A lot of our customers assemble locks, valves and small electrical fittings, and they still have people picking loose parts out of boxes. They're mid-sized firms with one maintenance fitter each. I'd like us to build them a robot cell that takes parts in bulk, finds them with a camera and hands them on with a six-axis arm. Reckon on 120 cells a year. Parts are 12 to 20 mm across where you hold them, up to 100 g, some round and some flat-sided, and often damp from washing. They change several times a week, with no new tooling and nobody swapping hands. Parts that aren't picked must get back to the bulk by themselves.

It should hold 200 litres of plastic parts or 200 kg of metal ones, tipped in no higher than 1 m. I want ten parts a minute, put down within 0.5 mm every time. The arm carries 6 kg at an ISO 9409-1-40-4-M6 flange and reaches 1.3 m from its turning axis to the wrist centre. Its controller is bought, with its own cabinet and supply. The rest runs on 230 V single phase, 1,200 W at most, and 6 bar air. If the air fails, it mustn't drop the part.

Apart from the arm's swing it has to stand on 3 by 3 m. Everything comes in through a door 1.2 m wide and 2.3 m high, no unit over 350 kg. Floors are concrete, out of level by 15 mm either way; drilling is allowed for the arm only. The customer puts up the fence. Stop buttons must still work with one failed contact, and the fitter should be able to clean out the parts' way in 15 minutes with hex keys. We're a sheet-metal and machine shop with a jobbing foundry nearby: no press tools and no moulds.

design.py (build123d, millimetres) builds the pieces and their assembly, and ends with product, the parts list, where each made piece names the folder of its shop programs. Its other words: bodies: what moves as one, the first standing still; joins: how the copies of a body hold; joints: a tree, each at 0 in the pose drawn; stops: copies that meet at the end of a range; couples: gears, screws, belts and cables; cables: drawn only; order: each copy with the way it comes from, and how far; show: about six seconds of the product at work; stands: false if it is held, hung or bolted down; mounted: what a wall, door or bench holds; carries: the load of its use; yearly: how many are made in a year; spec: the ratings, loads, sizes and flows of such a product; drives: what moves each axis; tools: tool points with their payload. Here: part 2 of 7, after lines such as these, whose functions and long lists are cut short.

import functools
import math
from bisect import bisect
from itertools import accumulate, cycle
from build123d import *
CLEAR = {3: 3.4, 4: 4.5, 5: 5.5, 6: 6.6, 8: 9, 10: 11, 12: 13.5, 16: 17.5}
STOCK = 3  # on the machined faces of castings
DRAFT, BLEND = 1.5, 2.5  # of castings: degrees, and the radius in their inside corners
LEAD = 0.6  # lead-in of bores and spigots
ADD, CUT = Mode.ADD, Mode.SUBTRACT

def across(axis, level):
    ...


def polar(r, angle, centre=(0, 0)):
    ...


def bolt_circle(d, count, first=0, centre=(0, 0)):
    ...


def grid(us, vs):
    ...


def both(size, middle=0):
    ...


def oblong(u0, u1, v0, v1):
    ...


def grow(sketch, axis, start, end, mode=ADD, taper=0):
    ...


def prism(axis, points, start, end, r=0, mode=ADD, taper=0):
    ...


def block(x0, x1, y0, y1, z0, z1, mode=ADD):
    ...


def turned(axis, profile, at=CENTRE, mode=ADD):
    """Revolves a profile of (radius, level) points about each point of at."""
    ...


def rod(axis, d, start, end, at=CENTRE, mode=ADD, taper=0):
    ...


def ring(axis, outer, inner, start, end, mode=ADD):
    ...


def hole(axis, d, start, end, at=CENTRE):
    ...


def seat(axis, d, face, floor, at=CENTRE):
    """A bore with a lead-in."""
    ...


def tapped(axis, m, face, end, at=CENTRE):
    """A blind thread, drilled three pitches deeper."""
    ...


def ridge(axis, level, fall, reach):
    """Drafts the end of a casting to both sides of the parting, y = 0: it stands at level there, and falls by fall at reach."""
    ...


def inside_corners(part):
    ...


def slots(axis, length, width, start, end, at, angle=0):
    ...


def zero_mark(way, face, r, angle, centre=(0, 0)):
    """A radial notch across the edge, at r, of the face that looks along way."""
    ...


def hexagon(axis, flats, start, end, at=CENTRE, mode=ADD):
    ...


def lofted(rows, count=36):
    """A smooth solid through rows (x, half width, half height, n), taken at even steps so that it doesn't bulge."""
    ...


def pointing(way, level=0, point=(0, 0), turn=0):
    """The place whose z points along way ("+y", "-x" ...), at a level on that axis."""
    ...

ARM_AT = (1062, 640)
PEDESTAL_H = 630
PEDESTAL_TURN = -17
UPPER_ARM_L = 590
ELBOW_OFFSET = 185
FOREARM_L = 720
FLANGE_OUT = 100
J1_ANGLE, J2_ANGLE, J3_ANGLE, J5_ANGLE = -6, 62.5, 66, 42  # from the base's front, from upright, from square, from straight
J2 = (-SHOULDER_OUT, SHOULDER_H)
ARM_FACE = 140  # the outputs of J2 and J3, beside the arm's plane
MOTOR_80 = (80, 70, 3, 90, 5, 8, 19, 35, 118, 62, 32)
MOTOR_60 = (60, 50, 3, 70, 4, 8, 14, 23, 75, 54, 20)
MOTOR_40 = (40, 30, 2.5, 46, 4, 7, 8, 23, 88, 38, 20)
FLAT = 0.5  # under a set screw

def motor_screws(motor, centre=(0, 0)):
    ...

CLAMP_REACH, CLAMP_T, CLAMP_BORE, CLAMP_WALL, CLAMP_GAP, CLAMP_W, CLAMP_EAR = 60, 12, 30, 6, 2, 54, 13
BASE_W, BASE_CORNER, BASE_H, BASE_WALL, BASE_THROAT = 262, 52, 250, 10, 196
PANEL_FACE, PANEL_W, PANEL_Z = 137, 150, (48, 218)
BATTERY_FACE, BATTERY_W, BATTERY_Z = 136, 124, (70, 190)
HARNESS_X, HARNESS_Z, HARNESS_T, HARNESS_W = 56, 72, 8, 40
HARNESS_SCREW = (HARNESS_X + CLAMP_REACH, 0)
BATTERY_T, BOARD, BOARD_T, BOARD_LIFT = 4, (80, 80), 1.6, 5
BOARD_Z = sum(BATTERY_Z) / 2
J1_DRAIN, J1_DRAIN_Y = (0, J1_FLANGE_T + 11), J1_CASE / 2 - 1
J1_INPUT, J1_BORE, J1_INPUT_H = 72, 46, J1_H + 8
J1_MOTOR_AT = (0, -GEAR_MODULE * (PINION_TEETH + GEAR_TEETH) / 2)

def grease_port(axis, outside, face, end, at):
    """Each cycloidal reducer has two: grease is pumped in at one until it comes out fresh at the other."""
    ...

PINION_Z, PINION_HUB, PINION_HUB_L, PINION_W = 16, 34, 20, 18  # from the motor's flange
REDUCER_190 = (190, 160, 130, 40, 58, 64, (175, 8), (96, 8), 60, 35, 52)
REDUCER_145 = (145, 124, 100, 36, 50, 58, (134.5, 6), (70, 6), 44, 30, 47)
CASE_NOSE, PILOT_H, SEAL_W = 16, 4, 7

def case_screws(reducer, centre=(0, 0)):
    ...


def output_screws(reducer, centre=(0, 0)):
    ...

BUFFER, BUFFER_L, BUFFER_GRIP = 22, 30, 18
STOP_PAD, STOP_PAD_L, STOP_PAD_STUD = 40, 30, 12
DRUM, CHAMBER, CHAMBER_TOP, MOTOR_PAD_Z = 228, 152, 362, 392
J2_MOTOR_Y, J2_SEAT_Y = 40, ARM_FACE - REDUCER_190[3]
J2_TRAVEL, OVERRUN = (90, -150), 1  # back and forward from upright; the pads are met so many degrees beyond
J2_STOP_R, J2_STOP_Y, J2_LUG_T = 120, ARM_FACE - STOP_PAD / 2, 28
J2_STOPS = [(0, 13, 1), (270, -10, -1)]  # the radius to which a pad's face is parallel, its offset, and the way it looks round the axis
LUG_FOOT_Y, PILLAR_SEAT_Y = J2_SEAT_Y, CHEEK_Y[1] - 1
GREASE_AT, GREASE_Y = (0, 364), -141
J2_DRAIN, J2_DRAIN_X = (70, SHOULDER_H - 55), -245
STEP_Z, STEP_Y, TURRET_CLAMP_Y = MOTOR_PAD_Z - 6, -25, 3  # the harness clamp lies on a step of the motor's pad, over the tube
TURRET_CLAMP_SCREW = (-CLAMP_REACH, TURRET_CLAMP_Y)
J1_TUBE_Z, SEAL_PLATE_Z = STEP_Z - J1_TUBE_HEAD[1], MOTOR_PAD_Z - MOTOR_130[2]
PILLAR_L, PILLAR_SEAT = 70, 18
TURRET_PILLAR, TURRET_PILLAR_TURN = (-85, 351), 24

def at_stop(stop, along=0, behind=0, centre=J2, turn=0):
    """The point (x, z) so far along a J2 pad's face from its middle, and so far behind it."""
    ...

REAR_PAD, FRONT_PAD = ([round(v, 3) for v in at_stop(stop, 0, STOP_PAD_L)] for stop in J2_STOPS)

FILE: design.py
@functools.cache
def make_pillar(m, flats, length, stud):
    with BuildPart() as pillar:
        hexagon("z", flats, 0, length)
        turned("z", [(0, -stud), (0.39 * m, -stud), (m / 2, 0.12 * m - stud), (m / 2, 0), (0, 0)])
        hole("z", m, length, length - stud - 3)
    return pillar.part


# ---------------------------------------------------------------- upper arm: x from J2 to J3
ARM_Y, ARM_WALL = (ARM_FACE + STOCK, 201), 7
ARM_MID, HUB_FLOOR, HUB_SEAT, CAP_Y = sum(ARM_Y) / 2, ARM_FACE + 16, ARM_FACE + 14, ARM_Y[1] + STOCK
ARM_HALF, WAIST_R = (78, 64), 2600
HUBS = [((0, 0), REDUCER_190, 140, 118), ((UPPER_ARM_L, 0), REDUCER_145, 112, 92)]  # centre, reducer, pad, pocket
CORE_HOLES, CORE_PLUG = [(203, 0), (403, 0)], 42
J3_STOP_R = 88
ARM_STOPS = [(UPPER_ARM_L - J3_STOP_R, 0)]
STOP_LUG_Y, STOP_LUG_BACKING = J2_SEAT_Y + 2, oblong(0, J2_STOP_R + 40, *both(200))  # the wall is twice as thick under the stop lug
STOP_LUG_FACES = [[at_stop(stop, along, 0, (0, 0), end + math.copysign(OVERRUN, end) - 90) for along in both(STOP_PAD)] for stop, end in zip(J2_STOPS, J2_TRAVEL)]
CAP_T, CAP_HOLE, CAP_BORE, DATUM_W, DATUM_DEPTH = 2, 40, 34, 50, 2  # the harness turns freely in the caps' grommets
EARTH_SEAT = 44
ARM_MARKS = [("-y", ARM_FACE, pad / 2, 270, centre) for centre, _, pad, _ in HUBS]


def cap_screws(hub, centre=(0, 0)):
    return bolt_circle((hub[2] + hub[3]) / 2, 4, 45, centre)


def arm_outline(level, inset=0):
    """Two hubs and the long arcs that touch both."""
    far = [WAIST_R + half for half in ARM_HALF]
    x = (far[0] ** 2 - far[1] ** 2 + UPPER_ARM_L ** 2) / (2 * UPPER_ARM_L)
    z = math.sqrt(far[0] ** 2 - x ** 2)
    big, small, waist = ARM_HALF[0] - inset, ARM_HALF[1] - inset, z - WAIST_R - inset
    a, b = (x * big / far[0], z * big / far[0]), (UPPER_ARM_L + (x - UPPER_ARM_L) * small / far[1], z * small / far[1])
    with BuildSketch(across("y", level)) as outline:
        with BuildLine():
            ThreePointArc(a, (x, waist), b)
            ThreePointArc(b, (UPPER_ARM_L + small, 0), (b[0], -b[1]))
            ThreePointArc((b[0], -b[1]), (x, -waist), (a[0], -a[1]))
            ThreePointArc((a[0], -a[1]), (-big, 0), a)
        make_face()
    return outline.sketch


@functools.cache
def upper_arm_skin():
    with BuildPart() as skin:
        for end in ARM_Y:
            grow(arm_outline(ARM_MID), "y", ARM_MID, end, taper=DRAFT)
        fillet([edge for face in skin.faces().filter_by(Axis.Y) for edge in face.edges()], 5)
        for centre, _, pad, _ in HUBS:
            rod("y", pad + 1, ARM_Y[0] + 1, ARM_FACE - STOCK, [centre], taper=4)
            rod("y", pad + 1, ARM_Y[1] - 1, CAP_Y + STOCK, [centre], taper=4)
        rod("y", BUFFER + 6, ARM_Y[0] + 1, ARM_FACE - STOCK, ARM_STOPS, taper=4)
        prism("y", STOP_LUG_FACES[0] + STOP_LUG_FACES[1][::-1], ARM_Y[0] + 1, STOP_LUG_Y, r=4, taper=DRAFT)
        fillet(inside_corners(skin.part), BLEND)
    return skin.part


@functools.cache
def upper_arm_room():
    with BuildPart() as room:
        grow(arm_outline(ARM_Y[0] + ARM_WALL, ARM_WALL + 1), "y", ARM_Y[0] + ARM_WALL, ARM_Y[1] - ARM_WALL)
        fillet([edge for face in room.faces().filter_by(Axis.Y) for edge in face.edges()], 4)
        hole("y", 2 * ARM_HALF[0], *ARM_Y, [HUBS[0][0]])
        hole("y", 2 * ARM_HALF[1], *ARM_Y, [HUBS[1][0]])
        rod("y", 26, ARM_Y[0], ARM_FACE + 22, ARM_STOPS, CUT, taper=6)
        prism("y", STOP_LUG_BACKING, ARM_Y[0], ARM_Y[0] + 2 * ARM_WALL, mode=CUT, taper=30)
        prism("x", oblong(HUB_FLOOR + 1, ARM_Y[1] - ARM_WALL - 1, -30, 30), 0, ARM_HALF[0] + 12, r=8)
        prism("x", oblong(HUB_FLOOR + 1, ARM_Y[1] - ARM_WALL - 1, -28, 28), UPPER_ARM_L - ARM_HALF[1] - 9, UPPER_ARM_L, r=8)
        for centre, _, _, pocket in HUBS:
            rod("y", pocket, HUB_FLOOR, CAP_Y + STOCK, [centre])
        rod("y", CORE_PLUG - 2 * STOCK, ARM_Y[0], ARM_Y[0] + ARM_WALL + 1, CORE_HOLES)
    return room.part


def make_upper_arm():
    with BuildPart() as arm:
        add(upper_arm_skin())
        add(upper_arm_room(), mode=CUT)
        for start, end in ((-100, ARM_HALF[0]), (UPPER_ARM_L / 2, UPPER_ARM_L + 100)):
            block(start, end, ARM_FACE, ARM_FACE - STOCK, -100, 100, CUT)
        block(-100, UPPER_ARM_L + 100, CAP_Y, CAP_Y + STOCK, -100, 100, CUT)
        for hub, half in zip(HUBS, ARM_HALF):
            centre, reducer = hub[:2]
            for side in (-1, 1):  # datum flats
                block(*both(DATUM_W, centre[0]), *ARM_Y, side * (half - DATUM_DEPTH), side * 100, CUT)
            seat("y", reducer[8], ARM_FACE, ARM_FACE + PILOT_H + 1, [centre])
            hole("y", CLEAR[10], ARM_FACE, HUB_FLOOR, output_screws(reducer, centre))
            hole("y", 18, HUB_SEAT, HUB_FLOOR, output_screws(reducer, centre))
            tapped("y", 4, CAP_Y, CAP_Y - 8, cap_screws(hub, centre))
        seat("y", CORE_PLUG, ARM_Y[0], ARM_Y[0] + ARM_WALL + 1, CORE_HOLES)
        tapped("y", 8, ARM_FACE, ARM_FACE + 14, ARM_STOPS)
        hole("y", EARTH_SEAT, HUB_SEAT, HUB_FLOOR)
        hole("y", 5, ARM_FACE, HUB_SEAT)
        for mark in ARM_MARKS:
            zero_mark(*mark)
    return arm.part


def make_hub_cap(hub):
    with BuildPart() as cap:
        ring("z", hub[2] + 2, CAP_HOLE, 0, CAP_T)
        hole("z", CLEAR[4], 0, CAP_T, cap_screws(hub))
    return cap.part


# ---------------------------------------------------------------- elbow housing: J3 at the origin
J4 = (0, ELBOW_OFFSET)
J3_MOTOR_Y, J3_SEAT_Y = 55, ARM_FACE - REDUCER_145[3]
HOUSING_REAR, HOUSING_NOSE, J4_FACE, J4_SEAT, BULKHEAD = -69, -226, -228, -212, -197
# x, half width, top, bottom, half the top flat, half the side flat
HOUSING = [(HOUSING_REAR + 7, 87, 88, 89, 36, 36), (-100, 87, 86, 89, 36, 36), (-104, 79, 86, 89, 36, 42), (-198, 78, 80, 89, 36, 38), (-214, 56, 56, 56, 23, 23)]
HOUSING_ROOM = [(HOUSING_REAR + 7, 73, 80, 83, 33, 40), (BULKHEAD, 72, 73, 83, 33, 35)]
REAR_SCREWS = bolt_circle(157, 4, 45, J4)
SADDLE_Y = -42
SADDLE = [(-141, 43), (-132, 31), (-74, 7), (-57, -10), (-57, 57), (67, 57), (67, 72), (-20, 77), (-36, 84), (-47, 94), (-71, 94), (-71, 104), (-80, 104), (-88, 58)]
SADDLE_HOLE, J3_MOTOR_PAD, J3_HUB = (-76, 40), 106, 154
SADDLE_THREADS, SHELF_THREADS = [(-121, 38), (-108, 33), (-100, 44)], grid(both(40, 22), both(40))  # for the user's fittings
ELBOW_WEB = [(-30, -60), (20, 40), (-45, 92), (-73, 96), (-73, 150), (-186, 150), (-186, 100), (-150, 42), (-98, -16)]
ELBOW_WEB_Y = (J3_MOTOR_Y + STOCK, 76)
J3_STOPS = [polar(J3_STOP_R, angle) for angle in (179, 81)]
J3_STOP_RIB = [polar(68, 52), polar(94, 74), polar(94, 88), polar(68, 110)]
J3_PORT_R, J3_PORT_Y = J3_HUB / 2 - 2, 81
ELBOW_BUFFER_Y = J3_SEAT_Y - 4
WEB_WAY, HOUSING_WAY = (-124, 74), (-126, ELBOW_OFFSET)
LEAD_HOLE, TRUNK_HOLE, HOUSING_WALL_Y = 20, 25, (72.5, 78.8)
ELBOW_PILLAR, ELBOW_PILLAR_Y = (HOUSING_WAY[0], HOUSING_WAY[1] - CLAMP_REACH), ELBOW_WEB_Y[1] - 1
ELBOW_MARK = ("-x", HOUSING_NOSE, 59, 0, J4)
JUNCTION_SCREWS = [(-160, 84), (-97, 65)]
J4_CASE_SCREWS, J4_SCREW_SEAT, J4_SCREW_RING = bolt_circle(100, 8, 22.5), -198.5, 112  # undone from behind, they let the forearm off with its wrist


def housing_section(x, half, top, bottom, flat, side):
    ridge = flat * math.tan(math.radians(DRAFT))
    right = [(flat, ridge - bottom), (half, -side), (half, side), (flat, top - ridge)]
    points = [(0, -bottom), *right, (0, top), *((-y, z) for y, z in right[::-1])]
    return Wire.make_polygon([(x, y, ELBOW_OFFSET + z) for y, z in points])


@functools.cache
def elbow_skin():
    with BuildPart() as skin:
        add(Solid.make_loft([housing_section(*row) for row in HOUSING], ruled=True))
        ridge("x", HOUSING_REAR + 5, 3, 100)
        turned("x", [(0, -196), (74, -196), (63, -218), (60.5, HOUSING_NOSE - 4), (0, HOUSING_NOSE - 4)], [J4])
        fillet(inside_corners(skin.part), BLEND)
        ridge("x", HOUSING_NOSE - 4, -2, 70)
        for end in (SADDLE_Y, ELBOW_WEB_Y[0] + 2):
            prism("y", SADDLE, 0, end, taper=1)
        prism("y", ELBOW_WEB, *ELBOW_WEB_Y, r=3, taper=DRAFT)
        rod("y", J3_HUB, ELBOW_WEB_Y[0], J3_SEAT_Y + STOCK, taper=DRAFT)
        rod("y", J3_MOTOR_PAD, ELBOW_WEB_Y[0], J3_MOTOR_Y - STOCK)
        rod("y", BUFFER + 8, ELBOW_WEB_Y[0], ELBOW_BUFFER_Y + 2, J3_STOPS, taper=DRAFT)
        prism("y", J3_STOP_RIB, ELBOW_WEB_Y[0], ELBOW_BUFFER_Y - 2, taper=DRAFT)
        fillet(inside_corners(skin.part).filter_by(lambda edge: edge.is_closed), BLEND)
    return skin.part


@functools.cache
def elbow_room():
    with BuildPart() as room:
        add(Solid.make_loft([housing_section(x, half, top, bottom + 1, flat, side) for x, half, top, bottom, flat, side in HOUSING_ROOM], ruled=True))
        hole("x", 15, HOUSING_REAR + 7, HOUSING_REAR - 20, REAR_SCREWS)
        rod("x", J4_UNIT[1] - 2 * STOCK, BULKHEAD + 1, HOUSING_NOSE - 6, [J4])
    return room.part


def make_elbow_housing():
    with BuildPart() as elbow:
        add(elbow_skin())
        add(elbow_room(), mode=CUT)
        block(HOUSING_REAR, HOUSING_REAR + 8, -100, 100, 95, 280, CUT)
        hole("x", 130, HOUSING_NOSE, HOUSING_NOSE - 6, [J4])
        hole("y", J3_HUB + 2, J3_SEAT_Y, J3_SEAT_Y + STOCK)
        hole("y", J3_MOTOR_PAD + 1, J3_MOTOR_Y, J3_MOTOR_Y - STOCK)
        # J3
        seat("y", REDUCER_145[1], J3_SEAT_Y, ARM_FACE - REDUCER_145[4] - 1)
        hole("y", REDUCER_145[2] + 4, J3_SEAT_Y, J3_MOTOR_Y + 18)
        seat("y", MOTOR_80[1], J3_MOTOR_Y, J3_MOTOR_Y + 4)
        seat("y", REDUCER_145[10], J3_MOTOR_Y + 4, J3_MOTOR_Y + 6 + SEAL_W)
        hole("y", REDUCER_145[9] + 5, J3_MOTOR_Y, J3_SEAT_Y)
        tapped("y", 6, J3_SEAT_Y, J3_SEAT_Y - 13, case_screws(REDUCER_145))
        tapped("y", 5, J3_MOTOR_Y, J3_MOTOR_Y + 10, motor_screws(MOTOR_80))
        hole("y", BUFFER + 12, ELBOW_BUFFER_Y, J3_SEAT_Y, J3_STOPS)
        tapped("y", 8, ELBOW_BUFFER_Y, ELBOW_BUFFER_Y - 16, J3_STOPS)
        grease_port("x", J3_HUB / 2, J3_PORT_R, 45, (J3_PORT_Y, 0))
        grease_port("z", -J3_HUB / 2, -J3_PORT_R, -45, (0, J3_PORT_Y))
        # J4
        hole("x", J4_UNIT[0] + 2, HOUSING_NOSE, J4_SEAT, [J4])
        seat("x", J4_UNIT[1], J4_SEAT, BULKHEAD + 1, [J4])
        hole("x", J4_SCREW_RING, J4_SCREW_SEAT, BULKHEAD + 1, [J4])
        hole("x", CLEAR[4], J4_SEAT, J4_SCREW_SEAT, [(y, ELBOW_OFFSET + z) for y, z in J4_CASE_SCREWS])
        tapped("x", 4, HOUSING_REAR, HOUSING_REAR - 10, REAR_SCREWS)
        # cable ways and cover screws
        hole("y", LEAD_HOLE, ELBOW_WEB_Y[0] - 1, ELBOW_WEB_Y[1], [WEB_WAY])
        hole("y", TRUNK_HOLE, 68, 82, [HOUSING_WAY])
        hole("y", 17, SADDLE_Y, SADDLE_Y + 12, [SADDLE_HOLE])
        tapped("y", 6, SADDLE_Y, SADDLE_Y + 10, SADDLE_THREADS)
        hole("z", 6, 80, 55, SHELF_THREADS)
        hole("y", CLEAR[4], ELBOW_WEB_Y[0], ELBOW_WEB_Y[1], JUNCTION_SCREWS)
        hole("y", PILLAR_SEAT, ELBOW_WEB_Y[1], ELBOW_PILLAR_Y, [ELBOW_PILLAR])
        tapped("y", 8, ELBOW_PILLAR_Y, ELBOW_PILLAR_Y - 14, [ELBOW_PILLAR])
        zero_mark(*ELBOW_MARK)
    return elbow.part


REAR_COVER_T = 4


def make_rear_cover():
    _, half, top, bottom, flat, side = HOUSING[0]
    right = [(flat, 1 - bottom), (half, -side), (half, side), (flat, top - 1)]
    with BuildPart() as cover:
        prism("z", right + [(-y, z) for y, z in right[::-1]], 0, REAR_COVER_T, r=6)
        hole("z", CLEAR[4], 0, REAR_COVER_T, [(y, z - ELBOW_OFFSET) for y, z in REAR_SCREWS])
    return cover.part


JUNCTION, JUNCTION_Y, JUNCTION_WALL, JUNCTION_WAY = [(-174, 95.5), (-144, 45), (-90, 59.5), (-83.5, 95.5)], -38, 3, (-102, 80)


def make_junction_cover():
    inside = [(-170.5, 95.5), (-142.6, 48.5), (-92.6, 62), (-86.5, 95.5)]
    with BuildPart() as cover:
        prism("y", JUNCTION, JUNCTION_Y, ELBOW_WEB_Y[0])
        fillet(cover.faces().sort_by(Axis.Y)[0].edges().filter_by(lambda e: e.center().Z < 95), 2.5)
        prism("y", inside, JUNCTION_Y + JUNCTION_WALL, ELBOW_WEB_Y[0], mode=CUT)
        rod("y", 11, ELBOW_WEB_Y[0] - 16, ELBOW_WEB_Y[0], JUNCTION_SCREWS)
        hole("y", 3.3, ELBOW_WEB_Y[0], ELBOW_WEB_Y[0] - 13, JUNCTION_SCREWS)
        hole("y", LEAD_HOLE, JUNCTION_Y, JUNCTION_Y + JUNCTION_WALL, [JUNCTION_WAY])
    return cover.part


# ---------------------------------------------------------------- strain-wave units; z = 0 is the output face
# flange, body, output, flange's front, flange's back, body's back, input shaft, bore
J4_UNIT = (110, 88, 76, 6, 16, 32, 34, 27)
WRIST_UNIT = (80, 64, 54, 9, 15, 19, 8, 0)
J5_UNIT = (*WRIST_UNIT[:5], 20, 8, 0)  # its input shaft runs in a ball bearing on each side of the cam; 100 N of belt pull load them with 188 and 88 N
J6_UNIT = (*WRIST_UNIT[:6], 41, 0)  # open at the back: its wave generator is fixed to the J6 shaft first
SHAFT_BEARING, BEARING_SHOULDER, BEARING_RELIEF = (8, 19, 6), 11, 16.5  # 698
J5_BEARINGS = (-7, 1 - J5_UNIT[5])
J6_HUB, J6_RECESS, J6_WASHER = 16, (12.5, -11), (12, 4.3, 1)
WRIST_CASE_SCREWS = bolt_circle(72, 8, 22.5)
J4_OUTPUT_SCREWS, J5_OUTPUT_SCREWS, J6_OUTPUT_SCREWS = bolt_circle(52, 8, 22.5), bolt_circle(32, 6), bolt_circle(46, 8, 22.5)
J4_PILOT, WRIST_PILOT, UNIT_PILOT_H = 38, 20, 3
J4_POSTS, J4_POST_L = [polar(37, angle) for angle in (25, 155, 205, 335)], 22


def make_wave_housing(unit):
    flange, body, output, front, back, end, shaft, bore = unit
    inner, wall = output / 2 + 0.05, end - 4 if bore else 11.5
    with BuildPart() as housing:
        turned("z", [(inner, -2), (body / 2 - LEAD, -2), (body / 2, -2 - LEAD), (body / 2, -front), (flange / 2, -front), (flange / 2, -back), (body / 2, -back), (body / 2, LEAD - end),
                     (body / 2 - LEAD, -end), (shaft / 2 + 0.05, -end), (shaft / 2 + 0.05, -wall), (inner - 6, -wall), (inner - 6, -7.1), (inner, -7.1)])
        if bore:
            hole("z", 4, -front, -back, J4_CASE_SCREWS)
            hole("z", 4, -end, -end + 11, J4_POSTS)
        else:
            hole("z", CLEAR[3], -front, -back, WRIST_CASE_SCREWS)
            zero_mark("+z", -2, body / 2 + 3, 90)
    return housing.part


def make_j5_housing():
    with BuildPart() as housing:
        add(make_wave_housing(J5_UNIT))
        hole("z", SHAFT_BEARING[1], 0, J5_BEARINGS[1])
        hole("z", BEARING_RELIEF, 0, -J5_UNIT[5])
    return housing.part


def make_wave_output(unit, pilot, m, screws):
    output, end, bore = unit[2], unit[5], unit[7]
    cup = end - 4.1 if bore else 11.4
    with BuildPart() as disc:
        turned("z", [(0, UNIT_PILOT_H), (pilot / 2 - LEAD, UNIT_PILOT_H), (pilot / 2, UNIT_PILOT_H - LEAD), (pilot / 2, 0), (output / 2, 0), (output / 2, -7), (output / 2 - 6, -7), (output / 2 - 6, -cup),
                     (output / 2 - 7, -cup), (output / 2 - 7, -7), (0, -7)])  # bearing ring and flexspline
        hole("z", m, 0, -6.5, screws)
        if bore:
            hole("z", bore - 1, UNIT_PILOT_H, -7)
    return disc.part


def make_j5_output():
    floor = J5_BEARINGS[0] + SHAFT_BEARING[2]
    with BuildPart() as disc:
        add(make_wave_output(J5_UNIT, WRIST_PILOT, 4, J5_OUTPUT_SCREWS))
        hole("z", SHAFT_BEARING[1], J5_BEARINGS[0], floor)
        hole("z", BEARING_RELIEF, floor, floor + 0.5)
    return disc.part


def make_wave_generator(unit, length, flat_from):
    output, end, shaft, bore = unit[2], unit[5], unit[6], unit[7]
    cam = end - 4.1 if bore else 11.4
    with BuildPart() as generator:
        rod("z", shaft, -7.1, -length)
        rod("z", output - 14.1, -cam + (12 if bore else 4), -cam)
        block(shaft / 2 - FLAT, shaft, -shaft, shaft, -flat_from, -length, CUT)
        if bore:
            hole("z", bore, 0, -length)
    return generator.part


def make_j5_generator():
    inner, outer = (z + SHAFT_BEARING[2] for z in J5_BEARINGS)
    with BuildPart() as generator:
        add(make_wave_generator(J5_UNIT, CROSS_SHAFT_END - WRIST_HALF, J5_UNIT[5] + 1))
        rod("z", BEARING_SHOULDER, J5_BEARINGS[0], outer)
        rod("z", SHAFT_BEARING[0], J5_BEARINGS[0], inner)
    return generator.part


def make_j6_generator():
    """A screw and washer in its recess draw it against the shaft's collar; the flat in its bore drives it."""
    end, r = J6_COLLAR[1] - J6_FACE, SHAFT_BEARING[0] / 2
    with BuildPart() as generator:
        rod("z", J6_HUB, -7.4, end)
        rod("z", J6_UNIT[2] - 14.1, -7.4, -11.4)
        hole("z", 2 * r, 0, end)
        block(r - FLAT, r, -3, 3, J6_RECESS[1], end + 0.5)
        hole("z", J6_RECESS[0], 0, J6_RECESS[1])
    return generator.part


J4_TUBE_BORE, J4_TUBE_END, J4_BUSH = 21, 6, (12.5, 12)  # a slit bush in the tube's end grips the lines, so that J4's twist stays off their plugs


def j4_tube_profile():
    r, bore, end = (J4_UNIT[7] - 1) / 2, J4_TUBE_BORE / 2, J4_TUBE_END
    return [(bore, -61), (bore + 0.8, -62), (r - 0.7, -62), (r - 0.7, -8), (r - 0.02, -7), (r - 0.02, UNIT_PILOT_H), (r + 3, UNIT_PILOT_H), (r + 3, end), (bore + 1, end), (bore, end - 1)]


def make_j4_cable_tube():
    with BuildPart() as tube:
        turned("z", j4_tube_profile())
    return tube.part


# ---------------------------------------------------------------- toothed belts, 3 mm pitch, 9 wide
BELT_PITCH, BELT_W, PITCH_LINE, PULLEY_HUB, PULLEY_L = 3, 9, 0.38, 7, 19
SMALL_PULLEY, J4_PULLEY = 30, 48
J4_SPAN, J5_SPAN, J6_SPAN = 48.7, 135, 192  # belts of 216, 360 and 474
SLACKEN, TIGHTEN, J4_SHIFT = 5, 2, 2.5  # how far the motors slide
BELT_AT = PULLEY_HUB + (PULLEY_L - PULLEY_HUB) / 2


def pulley_radius(teeth):
    return teeth * BELT_PITCH / (2 * math.pi) - PITCH_LINE


def pulley_hub(bore):
    return max(bore + 10, 18)


def pulley_screw(bore):
    """The wrist's pulleys have their set screw among the teeth, where a key reaches it."""
    return BELT_AT if bore == 8 else PULLEY_HUB / 2


@functools.cache
def make_pulley(teeth, bore, hub=True):
    r = pulley_radius(teeth)
    step = 360 / teeth
    with BuildPart() as pulley:
        prism("z", [polar(r - depth, (k + share) * step) for k in range(teeth) for depth, share in ((0, -0.17), (0, 0.17), (1.2, 0.3), (1.2, 0.7))], PULLEY_HUB + 1, PULLEY_L - 1)
        rod("z", 2 * r + 4, PULLEY_HUB, PULLEY_HUB + 1)
        rod("z", 2 * r + (-3 if bore == MOTOR_60[6] else 4), PULLEY_L - 1, PULLEY_L)  # without an outer flange, it goes endwise into its belt
        if hub:
            rod("z", pulley_hub(bore), 0, PULLEY_HUB)
        hole("z", bore, 0, PULLEY_L)
        hole("x", 4, 0, 40, [(0, pulley_screw(bore))])
    return pulley.part


def loop_outline(r0, r1, span, level, axis="z"):
    """The line round a wheel at the origin and one at span."""
    turn = math.degrees(math.acos((r0 - r1) / span))
    with BuildSketch(across(axis, level)) as outline:
        with BuildLine():
            ThreePointArc(polar(r0, turn), (-r0, 0), polar(r0, -turn))
            Line(polar(r0, -turn), polar(r1, -turn, (span, 0)))
            ThreePointArc(polar(r1, -turn, (span, 0)), (span + r1, 0), polar(r1, turn, (span, 0)))
            Line(polar(r1, turn, (span, 0)), polar(r0, turn))
        make_face()
    return outline.sketch


def make_toothed_belt(teeth, span):
    r0, r1 = pulley_radius(teeth), pulley_radius(SMALL_PULLEY)
    turn, run = math.degrees(math.acos((r0 - r1) / span)), math.sqrt(span ** 2 - (r0 - r1) ** 2)
    with BuildPart() as belt:
        grow(loop_outline(r0 + 1.2, r1 + 1.2, span, -BELT_W / 2), "z", *both(BELT_W))
        grow(loop_outline(r0, r1, span, -BELT_W / 2), "z", *both(BELT_W), CUT)
        with BuildSketch(across("z", -BELT_W / 2)) as tooth_row:  # the teeth in mesh are left out
            for side in (1, -1):
                with Locations(Location(polar(r0, side * turn), side * (turn - 90))):
                    with Locations(*[(s, 0) for s in range(9, int(run) - 8, BELT_PITCH)]):
                        Rectangle(1.7, 2.2)
        grow(tooth_row.sketch, "z", *both(BELT_W))
    return belt.part


PLATE_T = 4


def plate_slots(motor):
    return grid(both(40), both(91)) if motor is MOTOR_60 else grid(both(26), both(66))


def plate_screws(motor):
    return [(x + (TIGHTEN - SLACKEN) / 2, y) for x, y in plate_slots(motor)]


def plate_size(motor):
    return (64, 103) if motor is MOTOR_60 else (46, 78)


def make_motor_plate(motor):
    wide, high = plate_size(motor)
    with BuildPart() as plate:
        prism("z", oblong(*both(wide), *both(high)), 0, PLATE_T, r=6)
        hole("z", motor[1] + 0.3, 0, PLATE_T)
        hole("z", CLEAR[4], 0, PLATE_T, motor_screws(motor))
        slots("z", SLACKEN + TIGHTEN + CLEAR[4], CLEAR[4], 0, PLATE_T, plate_slots(motor))
    return plate.part


def make_j4_motor_plate():
    motor = (0, J4_SPAN)
    with BuildPart() as plate:
        prism("z", [(-45, -30), (45, -30), (45, 36), (32, 60), (32, J4_SPAN + 30), (-32, J4_SPAN + 30), (-32, 60), (-45, 36)], 0, PLATE_T, r=3)
        hole("z", 36, 0, PLATE_T)
        hole("z", MOTOR_60[1] + 0.3, 0, PLATE_T, [motor])
        hole("z", CLEAR[4], 0, PLATE_T, motor_screws(MOTOR_60, motor))
        slots("z", 2 * J4_SHIFT + CLEAR[4], CLEAR[4], 0, PLATE_T, J4_POSTS, 90)
    return plate.part


# ---------------------------------------------------------------- forearm: the wrist centre at the origin, x toward the elbow
ROOT_X = FOREARM_L + J4_FACE
ROOT_SEAT, ROOT_SEAT_D = ROOT_X - 12, 62  # the J4 screws' heads bear on a machined face
ROOT_WINDOW, ROOT_WINDOW_AT, ROOT_WINDOW_Y = 50, (436, 0), 52  # they are put in and tightened through it
NOSE_R, FORK_GAP, FORK_DEPTH, SPLIT_Y, RECESS_Y, COVER_WALL = 60, 84, 92, 56, 49, 3
FOREARM_HALF = 77
# x, half width, half height, fullness
FOREARM = [(45, FOREARM_HALF, 62, 4), (165, FOREARM_HALF, 62, 4), (205, FOREARM_HALF, 58, 3.8), (235, 68, 54, 3.2), (265, 54, 49, 2.6), (320, 45, 45, 2.1), (380, 43, 43, 2), (440, 46, 46, 2), (ROOT_X + STOCK, 55, 55, 2)]
FOREARM_ROOM = [(FORK_DEPTH + 7, 39, 52, 3.4), (165, 39, 52, 3.4), (215, 41, 47, 3), (265, 42, 41, 2.4), (320, 38, 38, 2), (380, 36, 36, 2), (440, 39, 39, 2), (ROOT_SEAT - STOCK, 44, 44, 2)]
FORK_PLUG = 62
MOTOR_WINDOWS = [oblong(FORK_DEPTH + 7, J5_SPAN + 34, -40, 40), oblong(J5_SPAN, J6_SPAN + 40, -27, 27)]
COVER_SCREWS = [(70, -42), (70, 42), (240, 0)]
WRIST_BEARING, BEARING_GRIP = (60, 78, 10), 0.02  # 6812, in an N7 seat
FOREARM_MARKS = [("+x", ROOT_X, 54, 0), ("-y", -SPLIT_Y, WRIST_BEARING[1] / 2 + 2, 180)]


def forearm_rows(wall=0):
    nose, half = NOSE_R - wall, FOREARM_HALF - wall
    rows = [(-nose * math.sqrt(1 - f * f), half * (1 - (1 - f * f) ** 2) ** 0.25, nose * f, 2 + 2 * f) for f in (0.15, 0.3, 0.45, 0.6, 0.75, 0.87, 0.95, 1)]
    return rows + [(x, y - wall, z - wall, n) for x, y, z, n in FOREARM]


@functools.cache
def forearm_skin(wall=0):
    return lofted(forearm_rows(wall), 48)


@functools.cache
def forearm_room():
    with BuildPart() as room:
        add(lofted(FOREARM_ROOM, 20))
        prism("y", MOTOR_WINDOWS[0], *both(2 * SPLIT_Y + 2 * STOCK), r=3)
        prism("y", MOTOR_WINDOWS[1], *both(2 * SPLIT_Y + 2 * STOCK), r=5)
        rod("x", FORK_PLUG, FORK_DEPTH - 1, FORK_DEPTH + 10)
        rod("x", J4_PILOT - 2 * STOCK, ROOT_SEAT - STOCK - 2, ROOT_X + STOCK)
        block(-NOSE_R - 20, FORK_DEPTH, *both(FORK_GAP), -80, 80)
    return room.part


def plate_recess(motor, span):
    wide, high = plate_size(motor)
    return oblong(span - wide / 2 - SLACKEN - 0.5, span + wide / 2 + TIGHTEN + 0.5, *both(high + 1))


def root_boss():
    rod("y", ROOT_WINDOW + 14, 20, ROOT_WINDOW_Y, [ROOT_WINDOW_AT], taper=2)


def make_forearm():
    with BuildPart() as forearm:
        add(forearm_skin())
        root_boss()
        for side in (-1, 1):
            block(-100, 300, side * SPLIT_Y, side * 100, -100, 100, CUT)
        add(forearm_room(), mode=CUT)
        block(ROOT_X, ROOT_X + 10, -70, 70, -70, 70, CUT)
        seat("x", J4_PILOT, ROOT_X, ROOT_SEAT)
        hole("x", ROOT_SEAT_D, ROOT_SEAT, ROOT_SEAT - STOCK - 1)
        hole("x", CLEAR[5], ROOT_X, ROOT_SEAT, J4_OUTPUT_SCREWS)
        seat("y", ROOT_WINDOW, ROOT_WINDOW_Y, 20, [ROOT_WINDOW_AT])
        # far side: J5
        hole("y", WRIST_UNIT[0] + 2, SPLIT_Y, RECESS_Y)
        seat("y", WRIST_UNIT[1], RECESS_Y, FORK_GAP / 2)
        hole("y", 3, RECESS_Y, FORK_GAP / 2, WRIST_CASE_SCREWS)
        # near side: the wrist's second bearing
        seat("y", WRIST_BEARING[1] - BEARING_GRIP, -SPLIT_Y, -FORK_GAP / 2 - 2)
        hole("y", WRIST_BEARING[1] - 5, -SPLIT_Y, -FORK_GAP / 2)
        for side, motor, span in ((1, MOTOR_60, J5_SPAN), (-1, MOTOR_40, J6_SPAN)):
            prism("y", plate_recess(motor, span), side * SPLIT_Y, side * RECESS_Y, r=6.2, mode=CUT)
            tapped("y", 4, side * RECESS_Y, side * (RECESS_Y - 7), [(span + x, z) for x, z in plate_screws(motor)])
            tapped("y", 4, side * SPLIT_Y, side * (SPLIT_Y - 8), COVER_SCREWS)
        hole("x", AIR_HOLE, FORK_DEPTH, FORK_DEPTH + 8, [AIR_WAY])
        for mark in FOREARM_MARKS:
            zero_mark(*mark)
    return forearm.part


AIR_WAY, AIR_HOLE = (0, -42), 13
COVER_SEAT = SPLIT_Y + 5
COVER_TAIL, COVER_TAIL_R = 256, 55  # the cover's tail ends on a land, not in a feather edge


def make_rubber_plug(d):
    r = d / 2 + 0.4
    with BuildPart() as plug:
        turned("z", [(0, 0), (r, 0), (r, 5), (r - 1, 6), (0, 6)])
    return plug.part

@functools.cache
def make_forearm_cover():
    with BuildPart() as hollow:
        add(forearm_skin(COVER_WALL))
        hole("y", 13, 0, 100, COVER_SCREWS)
    with BuildPart() as past_tail:
        block(COVER_TAIL - COVER_TAIL_R / 2, 300, 0, 100, -100, 100)
        hole("y", 2 * COVER_TAIL_R, 0, 100, [(COVER_TAIL - COVER_TAIL_R, 0)])
    with BuildPart() as cover:
        add(forearm_skin())
        block(-100, 600, SPLIT_Y, -100, -100, 100, CUT)
        add(past_tail.part, mode=CUT)
        add(hollow.part, mode=CUT)
        hole("y", CLEAR[4], 0, 100, COVER_SCREWS)
        hole("y", 8, COVER_SEAT, 100, COVER_SCREWS)
    return cover.part


# ---------------------------------------------------------------- wrist: z along the tool
WRIST_HALF, WRIST_BARREL, WRIST_NECK, WRIST_BORE = 40, 78, 74, 44
J6_FACE = FLANGE_OUT - 10
J6_SEAT = J6_FACE - WRIST_UNIT[4]
WRIST_FLOOR = WRIST_HALF - 10
TRUNNION_SCREWS = bolt_circle(52, 6)
J6_BORE, J6_RIM, J6_COLLAR = 36, 44, (68, 70.5)  # a sleeve in the neck carries the driven mitre gear's shaft on two bearings
WRIST_CLIP_Z, WRIST_CLIP_SEAT = 1 - WRIST_BARREL / 2, 10


@functools.cache
def wrist_skin():
    with BuildPart() as skin:
        for side in (-1, 1):
            rod("y", WRIST_BARREL, 0, side * (WRIST_HALF + STOCK), taper=DRAFT)
        turned("z", [(0, 0), (WRIST_NECK / 2 - 1, 0), (WRIST_NECK / 2 - 1, 52), (WRIST_UNIT[0] / 2, 62), (WRIST_UNIT[0] / 2, J6_SEAT + 4), (0, J6_SEAT + 4)])
        ridge("z", J6_SEAT + 4, 1.5, 45)
        fillet(inside_corners(skin.part), BLEND)
    return skin.part


def make_wrist_body():
    with BuildPart() as wrist:
        add(wrist_skin())
        for side in (-1, 1):
            block(-50, 50, side * WRIST_HALF, side * 50, -50, 50, CUT)
        hole("z", 90, J6_SEAT, J6_SEAT + 5)
        seat("y", WRIST_BORE, -WRIST_HALF, WRIST_FLOOR)
        seat("y", WRIST_PILOT, WRIST_HALF, WRIST_HALF - UNIT_PILOT_H - 1)
        hole("y", CLEAR[4], WRIST_FLOOR, WRIST_HALF, J5_OUTPUT_SCREWS)
        tapped("y", 3, -WRIST_HALF, 7 - WRIST_HALF, TRUNNION_SCREWS)
        seat("z", WRIST_UNIT[1], J6_SEAT, J6_SEAT - 5)
        hole("z", J6_RIM + 1, J6_SEAT, J6_COLLAR[0])
        hole("z", J6_BORE, J6_SEAT, 8)
        hole("z", WRIST_CLIP_SEAT, WRIST_CLIP_Z, -WRIST_BARREL)
        tapped("z", 3, WRIST_CLIP_Z, WRIST_CLIP_Z + 9)
        tapped("z", 3, J6_SEAT, J6_SEAT - 7, WRIST_CASE_SCREWS)
    return wrist.part


PULLEY_Y = RECESS_Y + PLATE_T + 0.5
TRUNNION_IN, TRUNNION_OUT, TRUNNION_HEADS = 12, 17, 11  # inside and outside the wrist's face
BEARING_OUT = PULLEY_Y - 0.5 - WRIST_HALF
TRUNNION_MARK = ("+z", TRUNNION_OUT, WRIST_BEARING[0] / 2 + 2, 90)


def trunnion_profile():
    spigot, journal, seat_r, wide = WRIST_BORE / 2 - 0.005, WRIST_BEARING[0] / 2, (SHAFT_BEARING[1] - BEARING_GRIP / 2) / 2, SHAFT_BEARING[2]
    return [(seat_r + 0.4, -TRUNNION_IN), (spigot - LEAD, -TRUNNION_IN), (spigot, LEAD - TRUNNION_IN), (spigot, 0), (journal - LEAD, 0), (journal, LEAD), (journal, 4 + WRIST_BEARING[2]), (journal + 2.5, 4 + WRIST_BEARING[2]),
            (journal + 2.5, TRUNNION_OUT), (14, TRUNNION_OUT), (14, BEARING_OUT), (seat_r, BEARING_OUT), (seat_r, BEARING_OUT - wide), (BEARING_RELIEF / 2, BEARING_OUT - wide), (BEARING_RELIEF / 2, wide - TRUNNION_IN), (seat_r, wide - TRUNNION_IN), (seat_r, 0.4 - TRUNNION_IN)]


def make_trunnion():
    with BuildPart() as trunnion:
        turned("z", trunnion_profile())
        hole("z", CLEAR[3], 0, TRUNNION_OUT, TRUNNION_SCREWS)
        hole("z", 6.2, TRUNNION_HEADS, TRUNNION_OUT, TRUNNION_SCREWS)
        zero_mark(*TRUNNION_MARK)
    return trunnion.part


MITRE_TEETH, MITRE_R, MITRE_BACK, MITRE_SCREW_Z, MITRE_NOSE = 24, 15, WRIST_HALF - TRUNNION_IN, 22.5, 12  # module 1.25
CROSS_SHAFT_END = PULLEY_Y + PULLEY_L
CROSS_SHAFT_FLATS = [(MITRE_NOSE, MITRE_BACK - 1.5), (PULLEY_Y + 0.5, CROSS_SHAFT_END)]


def cross_shaft_profile():
    r = SHAFT_BEARING[0] / 2
    return [(0, MITRE_NOSE), (r - 0.4, MITRE_NOSE), (r, MITRE_NOSE + 0.4), (r, CROSS_SHAFT_END - 0.4), (r - 0.4, CROSS_SHAFT_END), (0, CROSS_SHAFT_END)]


def make_cross_shaft():
    with BuildPart() as shaft:
        turned("z", cross_shaft_profile())
        for start, end in CROSS_SHAFT_FLATS:
            block(SHAFT_BEARING[0] / 2 - FLAT, 8, -8, 8, start, end, CUT)
    return shaft.part


J6_SHAFT_END, J6_SHAFT_THREAD, J6_BEARINGS = J6_FACE + J6_RECESS[1] - 0.5, 11, (MITRE_BACK, J6_COLLAR[0] - SHAFT_BEARING[2])
J6_SHAFT_FLATS = [CROSS_SHAFT_FLATS[0], (J6_COLLAR[1] + 0.1, J6_SHAFT_END)]


def j6_shaft_profile():
    r, seat_r, (low, high) = SHAFT_BEARING[0] / 2, (SHAFT_BEARING[0] + BEARING_GRIP / 2) / 2, J6_COLLAR
    return [(0, MITRE_NOSE), (r - 0.4, MITRE_NOSE), (r, MITRE_NOSE + 0.4), (r, MITRE_BACK), (seat_r, MITRE_BACK + 0.4), (seat_r, low), (r + 1.5, low), (r + 1.5, high), (r, high),
            (r, J6_SHAFT_END - 0.4), (r - 0.4, J6_SHAFT_END), (0, J6_SHAFT_END)]


def make_j6_shaft():
    with BuildPart() as shaft:
        turned("z", j6_shaft_profile())
        tapped("z", 4, J6_SHAFT_END, J6_SHAFT_END - J6_SHAFT_THREAD)
        for start, end in J6_SHAFT_FLATS:
            block(SHAFT_BEARING[0] / 2 - FLAT, 8, -8, 8, start, end, CUT)
    return shaft.part


def j6_sleeve_profile():
    r, seat_r, rim, top = J6_BORE / 2 - 0.015, (SHAFT_BEARING[1] - BEARING_GRIP / 2) / 2, J6_COLLAR[0], J6_FACE - WRIST_UNIT[5] - 0.2
    low, high = MITRE_BACK + SHAFT_BEARING[2], J6_BEARINGS[1]
    return [(seat_r + 0.4, MITRE_BACK), (r - LEAD, MITRE_BACK), (r, MITRE_BACK + LEAD), (r, rim), (J6_RIM / 2, rim), (J6_RIM / 2, top), (seat_r + 0.4, top), (seat_r, top - 0.4),
            (seat_r, high), (BEARING_RELIEF / 2, high), (BEARING_RELIEF / 2, low), (seat_r, low), (seat_r, MITRE_BACK + 0.4)]


def make_j6_bearing_sleeve():
    with BuildPart() as sleeve:
        turned("z", j6_sleeve_profile())
    return sleeve.part


@functools.cache
def make_mitre_gear():
    """The pitch cone's apex is the origin."""
    flank = [(1.0, -1.9), (1.05, -0.9), (0.86, 0), (0.36, 1.1)]  # half the tooth's thickness, height over the pitch cone
    heel = [Vector(MITRE_R + h * 0.707, y, MITRE_R - h * 0.707) for y, h in flank + [(-y, h) for y, h in flank[::-1]]]
    tooth = Solid.make_loft([Wire.make_polygon([p * share for p in heel]) for share in (1, 0.74)], ruled=True)
    with BuildPart() as gear:
        turned("z", [(4, MITRE_NOSE), (10.1, MITRE_NOSE), (10.2, 11.8), (13.95, 16.1), (12, 18), (9, 18), (9, MITRE_BACK - 1), (5.5, MITRE_BACK - 1), (5.5, MITRE_BACK), (4, MITRE_BACK)])
        with PolarLocations(0, MITRE_TEETH):
            add(tooth)
        hole("x", 4, 0, 10, [(0, MITRE_SCREW_Z)])
    return gear.part


# Threads, dowel and pilot of ISO 9409-1-40-4-M6; z = 0 is its face
TOOL_FLANGE, TOOL_SCREWS, TOOL_DOWEL, TOOL_PILOT, TOOL_T, TOOL_HEADS = 63, bolt_circle(40, 4, 45), (20, 0), 25, FLANGE_OUT - J6_FACE, -5
TOOL_MARK = ("+z", 0, TOOL_FLANGE / 2 + 2, 90)


def tool_flange_profile():
    r, pilot = TOOL_FLANGE / 2, WRIST_PILOT / 2 + 0.005
    return [(pilot + LEAD, -TOOL_T), (r - LEAD, -TOOL_T), (r, LEAD - TOOL_T), (r, -LEAD), (r - LEAD, 0), (TOOL_PILOT / 2 + LEAD, 0), (TOOL_PILOT / 2, -LEAD), (TOOL_PILOT / 2, -5), (pilot, -5), (pilot, LEAD - TOOL_T)]


def make_tool_flange():
    with BuildPart() as flange:
        turned("z", tool_flange_profile())
        hole("z", 6, 0, -TOOL_T, TOOL_SCREWS)
        hole("z", 5.99, 0, -TOOL_T, [TOOL_DOWEL])
        hole("z", CLEAR[4], 0, -TOOL_T, J6_OUTPUT_SCREWS)
        hole("z", 7.5, 0, TOOL_HEADS, J6_OUTPUT_SCREWS)
        zero_mark(*TOOL_MARK)
    return flange.part


# Rotary feed-through for the hand's air and signals, with the flange's pattern on both faces
SWIVEL_T, STATOR_Z, STATOR_BORE, STATOR_PORT, ROTOR_PORT = 22, (3, 14), 52, 30.5, (6, 18)
STATOR_SCREWS = [WRIST_CASE_SCREWS[1], WRIST_CASE_SCREWS[6]]
LINE_R, LINE_Y, WRIST_CLIP_H = 43, 8, 9  # the two lines lie round the wrist's barrel, to a clip at its back


def make_swivel_rotor():
    (low, high), r, pilot = STATOR_Z, TOOL_FLANGE / 2, TOOL_PILOT / 2
    with BuildPart() as rotor:
        turned("z", [(0, -4), (pilot - LEAD, -4), (pilot - 0.01, LEAD - 4), (pilot - 0.01, 0), (r, 0), (r, low - 0.05), (STATOR_BORE / 2, low - 0.05), (STATOR_BORE / 2, high + 0.05), (r, high + 0.05),
                     (r, SWIVEL_T), (pilot, SWIVEL_T), (pilot, SWIVEL_T - 5), (0, SWIVEL_T - 5)])
        hole("z", CLEAR[6], 0, SWIVEL_T, TOOL_SCREWS)
        hole("z", 6.02, 0, 7, [TOOL_DOWEL])
        hole("z", 5.99, SWIVEL_T, SWIVEL_T - 8, [TOOL_DOWEL])
    return rotor.part


def make_swivel_stator():
    with BuildPart() as stator:
        rod("z", TOOL_FLANGE + 3, *STATOR_Z)
        for angle in (45, -45):
            grow(Rot(0, 0, angle) * loop_outline(12, 4.5, STATOR_PORT * math.sqrt(2), STATOR_Z[0]), "z", *STATOR_Z)
        rod("z", 7, -TOOL_T - WRIST_UNIT[3], STATOR_Z[1], STATOR_SCREWS)
        hole("z", CLEAR[3], -TOOL_T - WRIST_UNIT[3], STATOR_Z[1], STATOR_SCREWS)
        hole("z", STATOR_BORE + 0.1, *STATOR_Z)
    return stator.part


def make_wrist_clip():
    with BuildPart() as clip:
        rod("z", WRIST_CLIP_SEAT - 2, 0, 2)
        prism("x", oblong(*both(2 * LINE_Y + 8), 1.5, WRIST_CLIP_H), -4, 4, r=2)
        hole("x", 4.2, -4, 4, [(y, LINE_R + WRIST_CLIP_Z) for y in both(2 * LINE_Y)])
        hole("z", CLEAR[3], 0, WRIST_CLIP_H)
    return clip.part


# ---------------------------------------------------------------- double gripper: the flange's centre at the origin, one gripper along x, one along z
BRACKET_X, BRACKET_Z, BRACKET_W, BRACKET_WALL = 66, 44, 64, 10
BRACKET = [(BRACKET_X, -36), (BRACKET_X, BRACKET_Z), (-36, BRACKET_Z), (-36, 36), (36, -36)]
SLANT = BRACKET_WALL * math.sqrt(2)
BRACKET_WINDOW = [(BRACKET_X - BRACKET_WALL, SLANT + BRACKET_WALL - BRACKET_X), (BRACKET_X - BRACKET_WALL, BRACKET_Z - BRACKET_WALL), (SLANT + BRACKET_WALL - BRACKET_Z, BRACKET_Z - BRACKET_WALL)]
WINDOW_R = 8.5
SCREW_WAY, WAY_FLAT = 11, 12  # the way of each flange screw and its key starts on a flat square to it, under the grippers
# level, and the flat's centre line from outside the slope; the flats on the corner run right across it
WAY_FLATS = [(round(BRACKET_Z * math.sqrt(2) + x - WAY_FLAT / 2), (x - WAY_FLAT - 2, y), (x + WAY_FLAT * (x > 0), y)) for x, y in TOOL_SCREWS]
CHUCK, CHUCK_H, CHUCK_SCREWS = 90, 46, bolt_circle(52, 3, 30)
GRIPPER_X, GRIPPER, GRIPPER_SCREWS = 38, (76, 44, 56), [(0, -16), (0, 16)]
MANIFOLD_X, MANIFOLD_H, MANIFOLD_PORT, MANIFOLD_SCREWS = -22, 19, 28, [(0, -16), (0, 16)]
JAW_AT, JAW_L, JAW_W, JAW_RISE, JAW_STROKE = 8, 24, 12, 8, 6
FINGER_L, FINGER_T, FINGER_FOOT, FINGER_SCREWS = 36, 8, 7, [(13.5, 0), (20, 0)]


def make_gripper_bracket():
    with BuildPart() as flange_holes:
        rod("z", CLEAR[6], 0, BRACKET_WALL, TOOL_SCREWS)
        rod("z", SCREW_WAY, BRACKET_WALL, 80, TOOL_SCREWS)
        for level, (start, y), (end, _) in WAY_FLATS:
            block(start, end, *both(WAY_FLAT, y), level, 80)
            rod("z", WAY_FLAT, level, 80, [(end, y)])
        rod("z", 6.02, 0, 7, [TOOL_DOWEL])
        rod("z", TOOL_PILOT, 0, 4)
    with BuildPart() as bracket:
        prism("y", BRACKET, *both(BRACKET_W))
        prism("y", BRACKET_WINDOW, *both(BRACKET_W), r=WINDOW_R, mode=CUT)
        add(flange_holes.part, rotation=(0, 45, 0), mode=CUT)
        tapped("x", 5, BRACKET_X, BRACKET_X - 10, CHUCK_SCREWS)
        hole("z", 5, BRACKET_Z, BRACKET_Z - BRACKET_WALL, [(GRIPPER_X, y) for _, y in GRIPPER_SCREWS])
        tapped("z", 4, BRACKET_Z, BRACKET_Z - 7, [(MANIFOLD_X, y) for _, y in MANIFOLD_SCREWS])
    return bracket.part


def centring_ring_profile():
    r = TOOL_PILOT / 2 - 0.01
    return [(7, -4.5), (r - LEAD, -4.5), (r, LEAD - 4.5), (r, 3.5 - LEAD), (r - LEAD, 3.5), (7, 3.5)]


def make_centring_ring():
    with BuildPart() as centring:
        turned("z", centring_ring_profile())
    return centring.part


def jaw_guides(top, angles):
    with BuildPart() as guide:
        start, end = JAW_AT - JAW_STROKE / 2, JAW_AT + JAW_L + JAW_STROKE / 2
        block(start, end, *both(JAW_W + 0.1), top - 8, top)
        block(start, end, *both(JAW_W + 4.1), top - 12.05, top - 6.95)
    for angle in angles:
        add(guide.part, rotation=(0, 0, angle), mode=CUT)


def make_chuck():
    with BuildPart() as chuck:
        turned("z", [(0, 0), (CHUCK / 2 - 1, 0), (CHUCK / 2, 1), (CHUCK / 2, 24), (CHUCK / 2 - 3, 26), (CHUCK / 2 - 3, CHUCK_H - 2), (CHUCK / 2 - 5, CHUCK_H), (0, CHUCK_H)])
        jaw_guides(CHUCK_H, CHUCK_JAWS)
        hole("z", CLEAR[5], 0, CHUCK_H, CHUCK_SCREWS)
        hole("z", 9.5, 26, CHUCK_H, CHUCK_SCREWS)
    return chuck.part


CHUCK_JAWS, GRIPPER_JAWS = (90, 210, 330), (0, 180)


def make_parallel_gripper():
    long, wide, high = GRIPPER
    with BuildPart() as gripper:
        prism("z", oblong(*both(long - 20), *both(wide)), 0, high - 18, r=3)
        prism("z", oblong(*both(long), *both(wide)), high - 18, high, r=3)
        jaw_guides(high, GRIPPER_JAWS)
        hole("z", CLEAR[5], 0, high, GRIPPER_SCREWS)
        hole("z", 9.5, 26, high, GRIPPER_SCREWS)
    return gripper.part


@functools.cache
def make_jaw():
    with BuildPart() as jaw:
        block(0, JAW_L, *both(JAW_W), -8, JAW_RISE)
        block(0, JAW_L, *both(JAW_W + 4), -12, -7)
        hole("z", 3, JAW_RISE, JAW_RISE - 7, FINGER_SCREWS)
    return jaw.part


FINGER = [(0, 0), (JAW_L, 0), (JAW_L, FINGER_FOOT), (FINGER_T + 1, FINGER_FOOT), (FINGER_T + 1, FINGER_L - 14), (4, FINGER_L), (0, FINGER_L)]


@functools.cache
def make_finger():
    with BuildPart() as finger:
        prism("y", FINGER, *both(JAW_W))
        fillet(finger.edges().filter_by(Axis.Y).filter_by(lambda e: (e.center() - Vector(FINGER_T + 1, 0, FINGER_FOOT)).length < 0.1), 1.6)
        hole("z", CLEAR[3], 0, FINGER_FOOT, FINGER_SCREWS)
    return finger.part


def make_manifold():
    with BuildPart() as manifold:
        prism("z", oblong(-13, 13, -23, 23), 0, MANIFOLD_H, r=2)
        rod("y", 8, -23, -MANIFOLD_PORT, [(-6, 10), (6, 10)])
        hole("z", CLEAR[4], 0, MANIFOLD_H, MANIFOLD_SCREWS)
    return manifold.part


# ---------------------------------------------------------------- the links' frames
PEDESTAL = Location((*ARM_AT, 0), (0, 0, PEDESTAL_TURN))
BASE = PEDESTAL * Pos(0, 0, PEDESTAL_H)
TURRET = BASE * Rot(0, 0, J1_ANGLE)
UPPER = TURRET * Pos(J2[0], 0, J2[1]) * Rot(0, J2_ANGLE - 90, 0)
ELBOW = UPPER * Pos(UPPER_ARM_L, 0, 0) * Rot(0, 90 - J3_ANGLE, 0)
FORE = ELBOW * Pos(-FOREARM_L, 0, ELBOW_OFFSET)
WRIST = FORE * Rot(0, -90 - J5_ANGLE, 0)
TOOL = WRIST * Pos(0, 0, FLANGE_OUT)
SWIVEL_FACE = TOOL * Pos(0, 0, SWIVEL_T)
HAND = SWIVEL_FACE * Rot(0, -45, 0)
WRIST_CLIP = WRIST * pointing("-z", WRIST_CLIP_Z)

PANEL = BASE * pointing("+x", PANEL_FACE)
BATTERY = BASE * pointing("-y", BATTERY_FACE + BATTERY_T, (0, BOARD_Z))
J1_MOTOR = TURRET * pointing("-z", MOTOR_PAD_Z, J1_MOTOR_AT)
J1_ROTOR = J1_MOTOR * Rot(0, 0, -90)
J1_PINION = J1_ROTOR * Pos(0, 0, PINION_Z)
J1_GEAR = TURRET * Pos(0, 0, BASE_H + J1_INPUT_H)
J2_MOTOR = TURRET * pointing("+y", J2_MOTOR_Y, J2, 90)
J2_CASE = TURRET * pointing("+y", ARM_FACE, J2)
J2_OUTPUT = UPPER * pointing("+y", ARM_FACE)
J3_MOTOR = ELBOW * pointing("+y", J3_MOTOR_Y, turn=90)
J3_CASE = ELBOW * pointing("+y", ARM_FACE)
J3_OUTPUT = UPPER * pointing("+y", ARM_FACE, HUBS[1][0])
HUB_CAPS = [UPPER * pointing("+y", CAP_Y, hub[0]) for hub in HUBS]
GREASE_PLUGS = [TURRET * pointing("-y", GREASE_Y, GREASE_AT), TURRET * pointing("-x", J2_DRAIN_X, J2_DRAIN), ELBOW * pointing("+x", J3_PORT_R, (J3_PORT_Y, 0)), ELBOW * pointing("-z", -J3_PORT_R, (0, J3_PORT_Y)),
                BASE * Pos(0, 0, BASE_H) * pointing("+y", J1_DRAIN_Y, J1_DRAIN)]
STOP_PADS = [TURRET * pointing("+z", REAR_PAD[1], (REAR_PAD[0], J2_STOP_Y)), TURRET * pointing("-x", FRONT_PAD[0], (J2_STOP_Y, FRONT_PAD[1]))]
J1_SEAL_PLATE = TURRET * Pos(*J1_MOTOR_AT, SEAL_PLATE_Z)
PILLARS = [TURRET * pointing("+y", PILLAR_SEAT_Y, TURRET_PILLAR, -TURRET_PILLAR_TURN), *(ELBOW * pointing("+y", ELBOW_PILLAR_Y + k * PILLAR_L, ELBOW_PILLAR, -90) for k in range(2))]
CLAMPS = [BASE * pointing("+z", HARNESS_Z + HARNESS_T, HARNESS_SCREW, 180), TURRET * pointing("+z", STEP_Z, TURRET_CLAMP_SCREW), *(pillar * Pos(0, 0, PILLAR_L) for pillar in PILLARS[::2])]
LINERS = [clamp * Pos(CLAMP_REACH, 0, 0) for clamp in CLAMPS]
J4_UNIT_AT = ELBOW * pointing("-x", J4_FACE, J4)
J4_PLATE_Z = -J4_UNIT[5] - J4_POST_L - PLATE_T
J4_MOTOR = J4_UNIT_AT * Pos(0, J4_SPAN, J4_PLATE_Z)
J4_WHEEL = J4_UNIT_AT * Pos(0, 0, J4_PLATE_Z + PLATE_T + 0.5)
